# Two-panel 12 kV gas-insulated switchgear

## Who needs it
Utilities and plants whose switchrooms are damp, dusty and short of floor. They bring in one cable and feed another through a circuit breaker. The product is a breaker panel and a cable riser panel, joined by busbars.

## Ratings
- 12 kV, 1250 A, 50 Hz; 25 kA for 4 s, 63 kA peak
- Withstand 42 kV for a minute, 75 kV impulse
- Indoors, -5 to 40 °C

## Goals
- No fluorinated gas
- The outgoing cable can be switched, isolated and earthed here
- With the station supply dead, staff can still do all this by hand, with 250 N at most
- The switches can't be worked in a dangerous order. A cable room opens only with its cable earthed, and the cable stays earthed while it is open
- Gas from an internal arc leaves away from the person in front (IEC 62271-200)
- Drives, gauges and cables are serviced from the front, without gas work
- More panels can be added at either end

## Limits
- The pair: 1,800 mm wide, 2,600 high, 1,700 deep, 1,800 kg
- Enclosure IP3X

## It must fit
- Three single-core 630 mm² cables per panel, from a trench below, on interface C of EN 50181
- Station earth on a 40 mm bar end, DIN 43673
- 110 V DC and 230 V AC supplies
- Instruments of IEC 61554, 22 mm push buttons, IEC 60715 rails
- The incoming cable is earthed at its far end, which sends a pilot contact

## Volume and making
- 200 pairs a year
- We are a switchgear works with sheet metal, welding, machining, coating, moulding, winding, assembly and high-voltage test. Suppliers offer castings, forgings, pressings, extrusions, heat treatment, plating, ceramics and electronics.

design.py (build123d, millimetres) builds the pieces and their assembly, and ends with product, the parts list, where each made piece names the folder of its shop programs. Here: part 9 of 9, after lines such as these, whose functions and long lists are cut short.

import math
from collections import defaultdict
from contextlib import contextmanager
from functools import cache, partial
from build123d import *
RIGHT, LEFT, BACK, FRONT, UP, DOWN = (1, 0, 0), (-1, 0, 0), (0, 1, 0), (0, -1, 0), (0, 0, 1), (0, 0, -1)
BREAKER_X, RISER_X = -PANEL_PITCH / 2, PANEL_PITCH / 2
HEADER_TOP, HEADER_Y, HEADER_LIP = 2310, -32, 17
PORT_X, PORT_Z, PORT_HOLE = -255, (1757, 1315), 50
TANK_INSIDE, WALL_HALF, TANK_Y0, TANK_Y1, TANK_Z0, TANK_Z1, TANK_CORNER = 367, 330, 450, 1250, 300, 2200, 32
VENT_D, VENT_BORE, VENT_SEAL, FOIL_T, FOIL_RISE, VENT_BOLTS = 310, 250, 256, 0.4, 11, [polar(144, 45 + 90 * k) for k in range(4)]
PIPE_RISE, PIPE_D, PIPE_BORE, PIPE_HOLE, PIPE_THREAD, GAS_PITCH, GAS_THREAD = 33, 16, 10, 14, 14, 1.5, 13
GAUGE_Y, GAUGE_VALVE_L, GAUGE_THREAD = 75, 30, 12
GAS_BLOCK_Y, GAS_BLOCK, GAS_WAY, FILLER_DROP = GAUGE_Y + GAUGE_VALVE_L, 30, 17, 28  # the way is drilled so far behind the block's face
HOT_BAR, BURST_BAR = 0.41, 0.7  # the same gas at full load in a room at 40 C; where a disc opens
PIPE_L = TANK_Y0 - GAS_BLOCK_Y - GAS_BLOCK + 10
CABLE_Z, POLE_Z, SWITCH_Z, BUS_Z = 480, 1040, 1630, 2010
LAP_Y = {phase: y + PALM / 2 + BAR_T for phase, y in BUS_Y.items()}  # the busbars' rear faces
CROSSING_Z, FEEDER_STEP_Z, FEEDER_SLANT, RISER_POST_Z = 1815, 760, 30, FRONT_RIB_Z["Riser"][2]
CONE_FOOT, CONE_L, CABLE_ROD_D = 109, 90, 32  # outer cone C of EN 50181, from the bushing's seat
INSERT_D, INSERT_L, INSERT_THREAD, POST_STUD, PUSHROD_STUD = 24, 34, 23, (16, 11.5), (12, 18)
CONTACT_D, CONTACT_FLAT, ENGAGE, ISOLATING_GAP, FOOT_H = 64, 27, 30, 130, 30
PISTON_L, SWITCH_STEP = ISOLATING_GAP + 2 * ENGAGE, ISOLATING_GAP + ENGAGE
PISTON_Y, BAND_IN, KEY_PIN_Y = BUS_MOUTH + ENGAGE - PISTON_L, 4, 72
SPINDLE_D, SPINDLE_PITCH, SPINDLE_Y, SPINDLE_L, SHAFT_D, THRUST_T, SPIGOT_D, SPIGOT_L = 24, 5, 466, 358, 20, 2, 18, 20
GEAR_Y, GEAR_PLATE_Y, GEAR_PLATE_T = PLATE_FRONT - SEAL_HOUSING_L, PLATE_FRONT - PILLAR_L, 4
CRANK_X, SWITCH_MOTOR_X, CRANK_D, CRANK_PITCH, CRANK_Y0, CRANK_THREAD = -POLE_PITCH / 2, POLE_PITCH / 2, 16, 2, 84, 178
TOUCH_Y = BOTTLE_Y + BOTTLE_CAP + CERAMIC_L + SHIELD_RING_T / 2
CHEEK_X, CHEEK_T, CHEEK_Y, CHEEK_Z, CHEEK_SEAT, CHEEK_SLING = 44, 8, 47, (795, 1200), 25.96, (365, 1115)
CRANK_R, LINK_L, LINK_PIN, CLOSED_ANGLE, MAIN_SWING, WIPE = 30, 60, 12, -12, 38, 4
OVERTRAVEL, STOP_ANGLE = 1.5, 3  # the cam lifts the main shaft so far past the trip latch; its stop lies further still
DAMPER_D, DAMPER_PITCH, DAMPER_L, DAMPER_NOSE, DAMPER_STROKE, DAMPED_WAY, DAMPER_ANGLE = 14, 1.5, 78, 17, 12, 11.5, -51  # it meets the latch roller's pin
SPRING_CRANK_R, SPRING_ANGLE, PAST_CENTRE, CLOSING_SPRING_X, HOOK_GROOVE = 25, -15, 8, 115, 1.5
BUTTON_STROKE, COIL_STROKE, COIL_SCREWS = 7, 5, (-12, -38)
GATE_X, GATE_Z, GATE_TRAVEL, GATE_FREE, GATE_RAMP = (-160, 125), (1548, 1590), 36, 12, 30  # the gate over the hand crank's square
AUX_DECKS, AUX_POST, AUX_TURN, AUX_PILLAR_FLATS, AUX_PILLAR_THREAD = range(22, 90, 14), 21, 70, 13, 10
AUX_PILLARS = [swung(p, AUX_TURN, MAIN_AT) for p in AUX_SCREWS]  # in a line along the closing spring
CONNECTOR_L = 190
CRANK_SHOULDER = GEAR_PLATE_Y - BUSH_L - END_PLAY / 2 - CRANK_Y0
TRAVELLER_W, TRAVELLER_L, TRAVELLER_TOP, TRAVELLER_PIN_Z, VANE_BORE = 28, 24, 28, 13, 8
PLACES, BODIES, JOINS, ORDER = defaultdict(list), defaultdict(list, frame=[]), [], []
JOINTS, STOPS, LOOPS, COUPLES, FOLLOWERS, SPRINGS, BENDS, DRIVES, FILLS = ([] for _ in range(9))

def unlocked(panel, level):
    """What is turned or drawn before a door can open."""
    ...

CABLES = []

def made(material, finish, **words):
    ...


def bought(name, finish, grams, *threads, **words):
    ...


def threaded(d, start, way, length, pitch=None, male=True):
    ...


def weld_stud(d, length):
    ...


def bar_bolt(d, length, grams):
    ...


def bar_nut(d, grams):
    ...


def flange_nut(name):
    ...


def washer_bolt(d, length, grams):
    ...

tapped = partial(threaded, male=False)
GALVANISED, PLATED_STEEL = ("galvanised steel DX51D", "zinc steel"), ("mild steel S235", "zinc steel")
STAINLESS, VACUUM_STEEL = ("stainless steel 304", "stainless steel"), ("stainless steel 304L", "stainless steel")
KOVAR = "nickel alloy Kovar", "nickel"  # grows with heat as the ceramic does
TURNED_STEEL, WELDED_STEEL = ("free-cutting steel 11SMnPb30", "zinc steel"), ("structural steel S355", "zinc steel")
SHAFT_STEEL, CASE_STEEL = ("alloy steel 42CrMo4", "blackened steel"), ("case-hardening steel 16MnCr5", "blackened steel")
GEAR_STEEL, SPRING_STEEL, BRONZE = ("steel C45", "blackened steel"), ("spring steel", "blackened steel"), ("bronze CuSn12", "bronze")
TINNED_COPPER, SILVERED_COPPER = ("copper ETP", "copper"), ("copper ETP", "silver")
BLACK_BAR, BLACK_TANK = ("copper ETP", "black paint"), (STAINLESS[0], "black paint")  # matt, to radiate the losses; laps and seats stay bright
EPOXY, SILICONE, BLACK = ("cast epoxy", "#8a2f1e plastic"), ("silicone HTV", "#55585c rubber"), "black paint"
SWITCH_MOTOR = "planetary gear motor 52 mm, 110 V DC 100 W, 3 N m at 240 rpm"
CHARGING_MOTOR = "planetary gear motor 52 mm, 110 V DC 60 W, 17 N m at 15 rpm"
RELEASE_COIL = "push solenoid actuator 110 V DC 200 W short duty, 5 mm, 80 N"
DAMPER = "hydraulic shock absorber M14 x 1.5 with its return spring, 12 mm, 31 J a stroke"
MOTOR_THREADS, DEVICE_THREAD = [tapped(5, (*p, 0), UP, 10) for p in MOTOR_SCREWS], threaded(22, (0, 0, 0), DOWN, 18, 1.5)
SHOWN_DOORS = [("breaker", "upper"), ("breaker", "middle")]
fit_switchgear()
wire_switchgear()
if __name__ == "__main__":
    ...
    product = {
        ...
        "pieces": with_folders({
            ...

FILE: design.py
            "Contactor": bought("miniature contactor, coil 110 V DC 3 W, 9 A, with rail clip", "#8d9094 plastic", 220),
            "Terminal strip": bought("30 feed-through terminals 4 mm2, each with a rail clip", "#a5a7a3 plastic", 280),
            "Cabinet lamp": bought("cabinet LED lamp 230 V 5 W with motion switch and rail clip", "white plastic", 130),
            "Wire duct": bought("slotted wiring duct 40 x 40, PVC", "#8d9094 plastic", 220),
            "Heater": bought("anti-condensation heater 230 V 100 W with thermostat and thermal fuse", "aluminium", 350),
            "Humidity probe": bought("temperature and humidity sensor with adhesive pad, 5 V 0.01 W", "white plastic", 35),
            "Fault sensor": bought("clip-on current sensor for a fault indicator, 56 mm", "black plastic", 140),
            "Hand crank": bought("hand crank 100 mm with a 10 mm square socket and a slip clutch of 6 N m", "blackened steel", 550),
            "Wire grommet": bought("push-in grommet 60 mm, rubber EPDM", "black rubber", 15, material="rubber EPDM"),
            "Cable grommet": bought("push-in grommet 80 mm, rubber EPDM", "black rubber", 30, material="rubber EPDM"),
            "Cable cleat": bought("cable cleat 45 mm, glass-filled polyamide, stud M10", "black plastic", 170, threaded(10, (0, 0, 0), DOWN, 16)),
            "Cable plug": bought("screened separable tee connector, elbow C, 12 kV 1250 A, 630 mm2", "black rubber", 2600, threaded(16, (0, 0, CONE_L), DOWN, 25), tapped(16, (0, 0, CONNECTOR_L), DOWN, 28), material="rubber EPDM"),
            "Surge arrester": bought("screened coupling surge arrester 17 kV 5 kA", "black plastic", 2400, threaded(16, (0, 0, 0), DOWN, 25)),
            "Earth bar": made(*TINNED_COPPER),
            "Earth link": made(*TINNED_COPPER),
            "Earth strap": made(*TINNED_COPPER),
            "Upper earth strap": made(*TINNED_COPPER),
            "Tank side": made(*BLACK_TANK),
            "Breaker tank front": made(*BLACK_TANK),
            "Breaker tank back": made(*BLACK_TANK),
            "Riser tank front": made(*BLACK_TANK),
            "Riser tank back": made(*BLACK_TANK),
            "Tank end": made(*BLACK_TANK),
            "Riser tank floor": made(*BLACK_TANK),
            "Tank partition": made(*BLACK_TANK),
            "Side rib": made(*BLACK_TANK),
            "Cross rib": made(*BLACK_TANK),
            "Front rib": made(*BLACK_TANK),
            "Strap pad": made(*STAINLESS),
            "Tank skid": made(*STAINLESS),
            "Transformer rail": made(*STAINLESS),
            "Post rail": made(*STAINLESS),
            "Desiccant pocket": made(*STAINLESS),
            "Desiccant bag": bought("desiccant bag, 450 g of molecular sieve 4A", "#e8e4d8 plastic", 450),
            "Lifting beam": made(*STAINLESS),
            "Module frame": made(*STAINLESS),
            "Lid frame": made(*STAINLESS),
            "Riser lid frame": made(*STAINLESS),
            "Module seal": bought("O-ring 480 x 5, rubber EPDM", "black rubber", 35, material="rubber EPDM"),
            "Lid seal": bought("O-ring 785 x 5, rubber EPDM", "black rubber", 57, material="rubber EPDM"),

            "Riser lid seal": bought("O-ring 1445 x 5, rubber EPDM", "black rubber", 104, material="rubber EPDM"),
            "Tank lid": made(*BLACK_TANK),
            "Riser lid": made(*BLACK_TANK),
            "Module plate": made(*STAINLESS),
            "Disconnector plate": made(*STAINLESS),
            "Seat ring": made(*STAINLESS),
            "Seat plate": made(*STAINLESS),
            "Bursting disc": bought(f"reverse-buckling bursting disc DN {VENT_BORE} in its holder, {BURST_BAR} bar, stainless steel", "stainless steel", 2650),
            "Gas pipe": made(*STAINLESS, threads=[threaded(PIPE_D, (0, 0, PIPE_L), DOWN, PIPE_THREAD, GAS_PITCH)]),
            "Gas block": made(*STAINLESS, threads=[tapped(PIPE_D, (0, PIPE_RISE, -GAS_BLOCK), UP, GAS_THREAD, GAS_PITCH)]),
            "Gas bracket": made(*GALVANISED),
            "Gauge valve": bought("self-closing gauge valve DN 6, M12 x 1.5 outside and inside", "brass", 75, threaded(12, (0, 0, 0), DOWN, 10, 1.5), tapped(12, (0, 0, GAUGE_VALVE_L), DOWN, GAUGE_THREAD, 1.5)),
            "Density gauge": bought("gas density gauge 63 mm with alarm contact, M12 x 1.5, stainless steel", "stainless steel", 300, threaded(12, (0, 0, 0), DOWN, 10, 1.5)),
            "Filling coupling": bought("self-sealing gas filling coupling DN 6, M12 x 1.5, with cap", "brass", 90, threaded(12, (0, 0, 0), DOWN, 10, 1.5)),
            "Pillar": made(*STAINLESS),
            "Bus socket": made(*EPOXY),
            "Socket conductor": made(*SILVERED_COPPER),
            "Coupler pin": made(*SILVERED_COPPER),
            "Coupler sleeve": made(*SILICONE),
            "End plug": made(*SILICONE),
            "Plug cap": made(*STAINLESS),
            "Stem contact band": bought("louvred contact band for a 30 mm rod, silver-plated beryllium copper", "silver", 4, flexible=True),
            "Piston contact band": bought("louvred contact band for a 44 mm rod, silver-plated beryllium copper", "silver", 6, flexible=True),
            "Finger ring": bought("contact finger spring ring for a 44 mm rod, 56 x 12, floats 1.5 mm, silver-plated beryllium copper", "silver", 11, flexible=True),
            "Cable bushing": made(*EPOXY),
            "Cable bushing rod": made(*SILVERED_COPPER),
            "Bushing screen": made("brass C260", "brass"),
            "Partition bushing": made(*EPOXY),
            "Partition rod": made(*SILVERED_COPPER),
            "Post insulator": made(*EPOXY),
            "Cast insert": made("brass C360", "brass"),
            "Post stud": made(*TURNED_STEEL, threads=[threaded(16, (0, 0, 0), UP, POST_STUD[1])]),
            "Pushrod stud": made(*TURNED_STEEL, threads=[threaded(12, (0, 0, 0), UP, PUSHROD_STUD[1])]),
            "Busbar": made(*BLACK_BAR),
            "Nut plate": made(*STAINLESS),
            "Dropper A": made(*BLACK_BAR),
            "Dropper B": made(*BLACK_BAR),
            "Dropper C": made(*BLACK_BAR),
            "Riser bar A": made(*BLACK_BAR),  # the risers' laps are bare: too long for the plating bath, and safe from oxide in the nitrogen
            "Riser bar B": made(*BLACK_BAR),
            "Riser bar C": made(*BLACK_BAR),
            "Feeder bar": made(*BLACK_BAR),
            "Pole link": made(*BLACK_BAR),
            "Transformer core": made("grain-oriented electrical steel", "steel"),
            "Transformer winding": made("copper winding", "copper"),
            "Transformer casting": made(*EPOXY),
            "Middle contact": made(*SILVERED_COPPER),
            "Contact foot": made(*SILVERED_COPPER),
            "Bus contact": made(*SILVERED_COPPER),
            "Earth contact": made(*SILVERED_COPPER),
            "Earth bridge": made(*TINNED_COPPER),
            "Earthing bolt": made(*TINNED_COPPER),
            "Contact piston": made(*SILVERED_COPPER),
            "Piston nut": made(*BRONZE, threads=[tapped(SPINDLE_D, (0, 0, 0), UP, ENGAGE, SPINDLE_PITCH)]),
            "Insulating spindle": made("PEI", "#c98a2b plastic", threads=[threaded(SPINDLE_D, (0, 0, 0), UP, SPINDLE_L, SPINDLE_PITCH)]),
            "Spindle shaft": made(*STAINLESS),
            "Thrust bush": made(*BRONZE),
            "Seal housing": made(*STAINLESS),
            "Spindle gear": made(*GEAR_STEEL),
            "Idler gear": made(*GEAR_STEEL),
            "Gear plate": made(*PLATED_STEEL),
            "Fascia pillar": made(*TURNED_STEEL, threads=[threaded(8, (0, 0, -GEAR_PLATE_T), DOWN, 14)]),
            "Disconnector fascia": made("steel DC01", "#55575a paint"),
            "Flanged bush": made(*BRONZE),
            "Crank shroud": made(*BRONZE),
            "Crank gate": made(*PLATED_STEEL),
            "Gate knob": made(*TURNED_STEEL),
            "Stop plate": made(*WELDED_STEEL),
            "Guide pin": made(*TURNED_STEEL),
            "Crank shaft": made(*GEAR_STEEL, threads=[threaded(CRANK_D, (0, 0, CRANK_SHOULDER), DOWN, CRANK_THREAD)]),
            "Traveller": made(*BRONZE, threads=[tapped(CRANK_D, (0, 0, -TRAVELLER_L / 2), UP, TRAVELLER_L)]),
            "Switch shelf": made(*PLATED_STEEL),
            "Position vane": made("steel DC01", "#b3384c paint"),
            "Vane hub": made(PLATED_STEEL[0], "#b3384c paint"),
            "Vane pivot": made(*TURNED_STEEL),
            "Vane pad": made(*BRONZE),
            "Disconnector motor": bought(SWITCH_MOTOR, BLACK, 1650, *MOTOR_THREADS),
            "Disconnector motor shaft": bought(SWITCH_MOTOR, "steel", 50),
            "Limit switch": bought("changeover microswitch with leaf lever and slotted fixing holes, 250 V 10 A", "black plastic", 8),
            "Limit switch leaf": bought("changeover microswitch with leaf lever and slotted fixing holes, 250 V 10 A", "stainless steel", 0.24, flexible=True),
            "Pressed switch leaf": bought("changeover microswitch with leaf lever and slotted fixing holes, 250 V 10 A", "stainless steel", 0.24, flexible=True),
            "Pole shell": made(*EPOXY),
            "Interrupter cushion": made(*SILICONE),
            "Pole terminal": made(*SILVERED_COPPER),
            "Interrupter ceramic": made("ceramic Al2O3", "white ceramic"),
            "Interrupter cap": made(*KOVAR),
            "Shield ring": made("copper OFHC", "copper"),
            "Vapour shield": made(*VACUUM_STEEL),
            "End shield": made(*VACUUM_STEEL),
            "Bellows shield": made(*VACUUM_STEEL),
            "Bellows": made("stainless steel 316L", "stainless steel"),
            "Contact tip": made("copper-chromium contact", "copper"),
            "Moving stem": made("copper OFHC", "copper"),
            "Fixed stem": made("copper OFHC", "copper"),
            "Stem guide": made("PEEK", "#b9a98c plastic"),
            "Pushrod": made(*EPOXY),
            "Drive rod": made(*STAINLESS, threads=[threaded(12, (0, 0, 0), UP, 18)]),
            "Rod bush": made(*BRONZE),
            "Spring seat": made(*TURNED_STEEL),
            "Contact spring": made(*SPRING_STEEL),
            "Opening spring": made(*SPRING_STEEL),
            "Closing spring": made(*SPRING_STEEL),
            "Return spring": made(*SPRING_STEEL),
            "Latch spring": made(*SPRING_STEEL),
            "Lever spring": made(*SPRING_STEEL),
            "Button spring": made(*SPRING_STEEL),
            "Guide post": made(*STAINLESS),
            "Buffer": made("rubber PU", "#c98a2b rubber"),
            "Crossbar": made(*WELDED_STEEL),
            "Crossbar bush": made(*BRONZE),
            "Crossbar lug": made(*WELDED_STEEL),
            "Crossbar pin": made(*SHAFT_STEEL),
            "Toggle link": made(*GEAR_STEEL),
            "Left cheek": made(*PLATED_STEEL),
            "Right cheek": made(*PLATED_STEEL, threads=[tapped(6, (0, *yz), RIGHT, CHEEK_T) for yz in AUX_PILLARS]),
            "Cheek spacer": made(*TURNED_STEEL),
            "Damper bar": made(*TURNED_STEEL),
            "Opening damper": bought(DAMPER, "blackened steel", 60, threaded(DAMPER_D, (0, 0, 0), DOWN, DAMPER_L, DAMPER_PITCH)),
            "Opening damper plunger": bought(DAMPER, "steel", 10),
            "Spring anchor": made(*SHAFT_STEEL),
            "Needle bearing": bought("drawn cup needle bearing HK2010", "steel", 12),
            "Crank bearing": bought("drawn cup needle bearing HK3012", "steel", 23),
            "Bearing housing": made(*GEAR_STEEL),
            "Trip bearing": bought("drawn cup needle bearing HK1210", "steel", 5),
            "Main bush": made(*BRONZE),
            "Main shaft": made(*WELDED_STEEL),
            "Main lever": made(*WELDED_STEEL),
            "Cam roller": bought("needle support roller NATR8, 8 x 24 x 15", "steel", 41),
            "Latch roller": bought("needle support roller NATR8, 8 x 24 x 15", "steel", 41),
            "Cam shaft": made(*CASE_STEEL),
            "Cam key": bought("parallel key DIN 6885 A 8 x 7 x 45", "steel", 19),
            "Crank key": bought("parallel key DIN 6885 A 6 x 6 x 25", "steel", 7),
            "Flywheel key": bought("parallel key DIN 6885 A 6 x 6 x 36", "steel", 10),
            "Flywheel": made(*GEAR_STEEL),
            "Closing cam": made(*CASE_STEEL),
            "Latch disc": made(*CASE_STEEL),
            "Cut-off cam": made("acetal (POM)", "black plastic", folder="cut_off_cam"),
            "Freewheel": bought("sprag freewheel bearing CSK20, 20 x 47 x 14, 50 N m", "steel", 110),
            "Charging wheel": made(*GEAR_STEEL),
            "Charging pinion": made(*SHAFT_STEEL),
            "Charging motor": bought(CHARGING_MOTOR, BLACK, 1850, *MOTOR_THREADS),
            "Charging motor shaft": bought(CHARGING_MOTOR, "steel", 50),
            "Ratchet wheel": made(*CASE_STEEL),
            "Pawl": made(*CASE_STEEL),
            "Drive pawl": made(*CASE_STEEL),
            "Pawl pin": made(*SHAFT_STEEL),
            "Spring post": made(*TURNED_STEEL),
            "Long spring post": made(*TURNED_STEEL),
            "Spring crank": made(*GEAR_STEEL),
            "Crank pin": made(*SHAFT_STEEL),
            "Spring thimble": made(*BRONZE),
            "Charging lever": made(*STAINLESS),
            "Lever grip": made(*STAINLESS),
            "Lever bush": made(*BRONZE),
            "Lever pivot": made(*SHAFT_STEEL),
            "Trip latch": made(*CASE_STEEL),
            "Trip shaft": made(*CASE_STEEL),
            "Closing latch": made(*CASE_STEEL),
            "Latch stud": made(*GEAR_STEEL),
            "Button plate": made(*PLATED_STEEL),
            "Release coil": bought(RELEASE_COIL, "zinc steel", 210, *[tapped(4, (0, -15, z), BACK, 7) for z in COIL_SCREWS]),
            "Release plunger": bought(RELEASE_COIL, "steel", 30),
            "Button stem": made(*TURNED_STEEL),
            "Trip button": made("acetal (POM)", "#1f9a62 plastic", folder="button_cap"),
            "Closing button": made("acetal (POM)", "#d9434e plastic", folder="button_cap"),
            "Closed flag": made("steel DC01", "#cf2233 paint"),
            "Flag hub": made(WELDED_STEEL[0], "#cf2233 paint"),
            "Interlock pin": made(PLATED_STEEL[0], "#cf2233 paint"),
            "Charged flag": made("steel DC01", "#d9ad1f paint"),
            "Open flag": made("steel DC01", "#1f9a62 paint"),
            "Breaker fascia": made("steel DC01", "#e2e4e4 paint"),
            "Breaker data plate": made("aluminium 5052-H32", "#c5d0da paint"),
            "Operation counter": bought("impulse counter, 5 digits, 110 V DC 1 W, self-adhesive face", "black plastic", 35),
            "Auxiliary switch": bought("rotary auxiliary switch, 5 make and 5 break, 110 V DC 5 A", "#3b3d40 plastic", 260),
            "Auxiliary switch rotor": bought("rotary auxiliary switch, 5 make and 5 break, 110 V DC 5 A", "steel", 20),
            "Switch pillar": made(*TURNED_STEEL, threads=[threaded(6, (0, 0, 0), DOWN, AUX_PILLAR_THREAD)]),
            "Interlock bar": made(*PLATED_STEEL),
            "Trip lock": made(*PLATED_STEEL),
            "Door feeler": made(*PLATED_STEEL),
            "Blocking bar": made(*PLATED_STEEL),
            "Vane feeler": made(*PLATED_STEEL),
            "Slide pin": made(*TURNED_STEEL),
            "Blocking spring": made(*SPRING_STEEL),
            "Control board": made("FR4", "#1c6b3a plastic"),
            "Bar nut M12": bar_nut(12, 22),
            "Bar nut M16": bar_nut(16, 48),
            "Bar bolt M12x25": bar_bolt(12, 25, 48),
            "Bar bolt M12x40": bar_bolt(12, 40, 59),
            "Bar bolt M12x50": bar_bolt(12, 50, 66),
            "Bar bolt M16x35": bar_bolt(16, 35, 100),
            "Bearing inner ring": {"bought": "BEARING 6004"},
            "Bearing outer ring": {"bought": "BEARING 6004"},
            "Bolt M8x16": {"bought": "ISO4017 M8x16"},
            "Bolt M8x20": {"bought": "ISO4017 M8x20"},
            "Bolt M8x25": {"bought": "ISO4017 M8x25"},
            "Bolt M10x20": {"bought": "ISO4017 M10x20"},
            "Bolt M12x25": {"bought": "ISO4017 M12x25"},
            "Button screw M3x6": {"bought": "ISO7380 M3x6"},
            "Button screw M4x8": {"bought": "ISO7380 M4x8"},
            "Button screw M5x12": {"bought": "ISO7380 M5x12"},
            "Button screw M5x14": {"bought": "ISO7380 M5x14"},
            "Button screw M6x12": {"bought": "ISO7380 M6x12"},
            "Cap screw M3x16": {"bought": "ISO4762 M3x16"},
            "Cap screw M4x8": {"bought": "ISO4762 M4x8"},
            "Cap screw M4x10": {"bought": "ISO4762 M4x10"},
            "Cap screw M5x16": {"bought": "ISO4762 M5x16"},
            "Cap screw M12x50": {"bought": "ISO4762 M12x50"},
            "Bar screw M16x40": bought("socket cap screw M16 x 40, 8.8, with captive conical washer DIN 6908", "zinc steel", 110, threaded(16, (0, 0, 0), DOWN, 37)),
            "Clinch stud M4x12": {"bought": "STUD M4x12"},
            "Dowel 5x20": {"bought": "ISO2338 5x20"},
            "Dowel 5x28": {"bought": "ISO2338 5x28"},
            "Dowel 5x32": {"bought": "ISO2338 5x32"},
            "Dowel 6x12": {"bought": "ISO2338 6x12"},
            "Dowel 8x14": {"bought": "ISO2338 8x14"},
            "Dowel 8x24": {"bought": "ISO2338 8x24"},
            "Dowel 8x36": {"bought": "ISO2338 8x36"},
            "Dowel 8x50": {"bought": "ISO2338 8x50"},
            "Dowel 8x60": {"bought": "ISO2338 8x60"},
            "Dowel 12x60": {"bought": "ISO2338 12x60"},
            "E-clip 6": {"bought": "DIN6799 6"},
            "E-clip 8": {"bought": "DIN6799 8"},
            "Lock nut M12": flange_nut("prevailing torque flange nut DIN 6927 M12"),
            "Flange nut M12": flange_nut("hexagon flange nut DIN 6923 M12"),
            "Nut M4": {"bought": "ISO4032 M4"},
            "Nut M8": {"bought": "ISO4032 M8"},
            "Nut M10": {"bought": "ISO4032 M10"},
            "O-ring 20x2.5": {"bought": "ORING 20x2.5"},
            "O-ring 26x2.5": {"bought": "ORING 26x2.5"},
            "O-ring 98x4": {"bought": "ORING 98x4"},
            "O-ring 256x4": {"bought": "ORING 256x4"},
            "Rivet 3x3": {"bought": "RIVET 3x3"},
            "Rivet 5x3": {"bought": "RIVET 5x3"},
            "Rivet 5x4": {"bought": "RIVET 5x4"},
            "Rivet 5x5": {"bought": "RIVET 5x5"},
            "Rivet 5x5.5": {"bought": "RIVET 5x5.5"},
            "Rivet 5x7": {"bought": "RIVET 5x7"},
            "Set screw M6x8": {"bought": "ISO4026 M6x8"},
            "Standoff M3x16": {"bought": "STANDOFF M3x16"},
            "Standoff M4x35": {"bought": "STANDOFF M4x35"},
            "Standoff M6x18": {"bought": "STANDOFF M6x18"},
            "Tapping screw 4.8x13": {"bought": "TAPPING 4.8x13"},
            "Washer M8": {"bought": "ISO7089 M8"},
            "Thin nut M12": {"bought": "ISO4035 M12"},
            "Washer bolt M8x25": washer_bolt(8, 25, 19),
            "Washer bolt M6x35": washer_bolt(6, 35, 14),
            "Washer nut M10": bar_nut(10, 17),
            "Weld stud M10x35": weld_stud(10, 35),
            "Weld stud M12x35": weld_stud(12, 35),
        }),
        "bodies": BODIES,
        "joins": JOINS,
        "joints": sorted(JOINTS, key=lambda j: j["on"] != "frame"),
        "stops": STOPS,
        "loops": LOOPS,
        "couples": COUPLES,
        "followers": FOLLOWERS,
        "springs": SPRINGS,
        "bends": BENDS,
        "drives": DRIVES,
        "tools": [{"on": "Contact piston-2", "at": [BREAKER_X, PISTON_Y + PISTON_L, SWITCH_Z], "payload_kg": 0},  # the moving contacts, which carry nothing but current
                  {"on": "Contact tip-4", "at": [BREAKER_X, TOUCH_Y, POLE_Z], "payload_kg": 0}],
        "order": ORDER,
        "mounted": ["Floor-1", "Floor-2"],
        "stands": False,
        "fills": FILLS,
        # Main circuit: 12 kV 1250 A, three 630 mm2 cables in each panel; their screens and arresters go to the earth bar, and that to the station's earth.
        # The disconnector's earth contacts reach the earth bar in copper all the way: bridge, earthing bolt and two straps.
        # Interlocks: the closed breaker locks the crank gate; an open gate, or a disconnector between two positions, blocks the closing latch;
        #   the gate selects disconnecting or earthing, and the hand crank stops at isolated; the open cable door locks the trip latch,
        #   and its switch cuts the disconnector's contactors and the closing command. The middle door's padlock secures gate and buttons.
        # 110 V DC 6 A from the station battery, through the floor to the terminal strips and three miniature breakers (protection, control, motors):
        #   charging motor 60 W: from the control board's fuse, through its changeover cut-off switch, which at full charge shorts it and lights the amber lamp, 2 x 1.5 mm2
        #   disconnector motor 100 W: two reversing contactors, worked by the door's buttons through the three limit switches, the switches of cable door and crank gate and a break contact
        #     of the auxiliary switch; toward earth also through the contact that the voltage indicator closes while its cable is dead, 2 x 1.5 mm2
        #   third contactor: worked by the earth position's limit switch; it cuts the trip coil, so that no command lifts the earth
        #   trip and closing coils 200 W: from the relay and the buttons, through the trip links, the control board (closing: its anti-pump relay) and the auxiliary switch, 2 x 1.5 mm2 each
        #   breaker panel's door solenoid 8 W: only with the cable earthed, through the third contactor and a make contact of the auxiliary switch in series, 2 x 1.5 mm2
        #   riser's door solenoid 8 W: through its voltage indicator's dead contact, in series with a pilot contact of the earthing switch at its cable's far end, 2 x 1.5 mm2
        #   auxiliary switch and control board (which pulses the counter): a multicore each; limit switches and density alarms: 2 x 1.5 mm2 each, to the lamps and the relay's inputs
        # 230 V AC 2 A from the station supply, through a miniature breaker in each panel: heater 100 W by the humidity controller, lamp 5 W, 2 x 1.5 mm2 each.
        # Ring transformers 1250/5 A: 2 x 2.5 mm2 each, to ammeters, relay and fault indicator. The bushings' capacitive taps: a screened lead each, to the voltage indicator.
        # The riser's three clip-on sensors: a pair each, to its fault indicator, which sums them for earth faults. Humidity probes: a multicore each, to the controllers.
        # A loom takes its cores from the terminals to each instrument door; a multicore takes both supplies to the riser and brings back its gas alarm; each door has an earth braid.
        "cables": CABLES,
        "show": [
            {"move": {joint: value for door in SHOWN_DOORS for joint, value in unlocked(*door).items()}, "seconds": 0.4},
            {"move": {f"{panel} {level} door": 105 for panel, level in SHOWN_DOORS}, "seconds": 1},
            {"move": {"trip button": BUTTON_STROKE}, "seconds": 0.2},
            {"move": {"main shaft": MAIN_SWING}, "seconds": 0.3},
            {"move": {"trip button": 0, "disconnector": SWITCH_STEP}, "seconds": 0.8},
            {"move": {"crank gate": -GATE_TRAVEL}, "seconds": 0.3},
            {"move": {"disconnector": 2 * SWITCH_STEP}, "seconds": 0.8},
            {"move": {"crank gate": 0}, "seconds": 0.3},
            {"move": {"closing button": BUTTON_STROKE}, "seconds": 0.2},
            {"move": {"main shaft": -OVERTRAVEL, "cam shaft": 90}, "seconds": 0.4},
            {"move": {"cam shaft": 180 - PAST_CENTRE}, "seconds": 0.2},
            {"move": {"closing button": 0, "main shaft": 0, "cam shaft": 360} | unlocked("breaker", "lower"), "seconds": 1},
            {"move": {"breaker lower door": 105}, "seconds": 0.8},
        ],
        "spec": {
            "size": [1630, None, HEADER_TOP],
            "grams": 1400000,
            "volts": 12000, "amps": 1250, "hz": 50, "ka": 25, "bil_kv": 75, "watts_lost": 1150, "cooling": "AN", "ip": "IP30",
            "mates": [["Cable bushing-1", "cone C"], ["Cable bushing-5", "cone C"], ["DIN rail-1", "DIN rail"], ["Miniature breaker-1", "DIN foot"],
                      ["Relay door-1", "22 mm hole"], ["Relay door-1", "cutout 72"], ["Indicator door-1", "cutout 48"], ["Ammeter-1", "meter 72"],
                      ["Amber lamp-1", "22 mm device"], ["Earth bar-1", "bar end 40"]],
            "swap": {"pull": FRONT, "grip": "Surge arrester-1", "live": False, "tools": True},
            "loads": [*[{"in": fill["in"], "bar": BURST_BAR} for fill in FILLS if fill["of"] == "nitrogen"], {"joint": "charging lever", "newtons": 250},
                      {"on": "Post insulator-5", "newtons": 4300, "way": RIGHT, "at": [RISER_X, LAP_Y["A"], RISER_POST_Z]}],  # 63 kA peak
            "hot": {"Heater-1": 100, "Heater-2": 100},
            "flows": [{"of": "nitrogen", "bar": HOT_BAR, "in": [x + PORT_X, GAS_BLOCK_Y + GAS_WAY, z - 12], "out": [x + PORT_X, TANK_Y0, z + PIPE_RISE], "bore": 6}
                      for x, ports in ((BREAKER_X, PORT_Z), (RISER_X, PORT_Z[:1])) for z in ports],
        },
    }
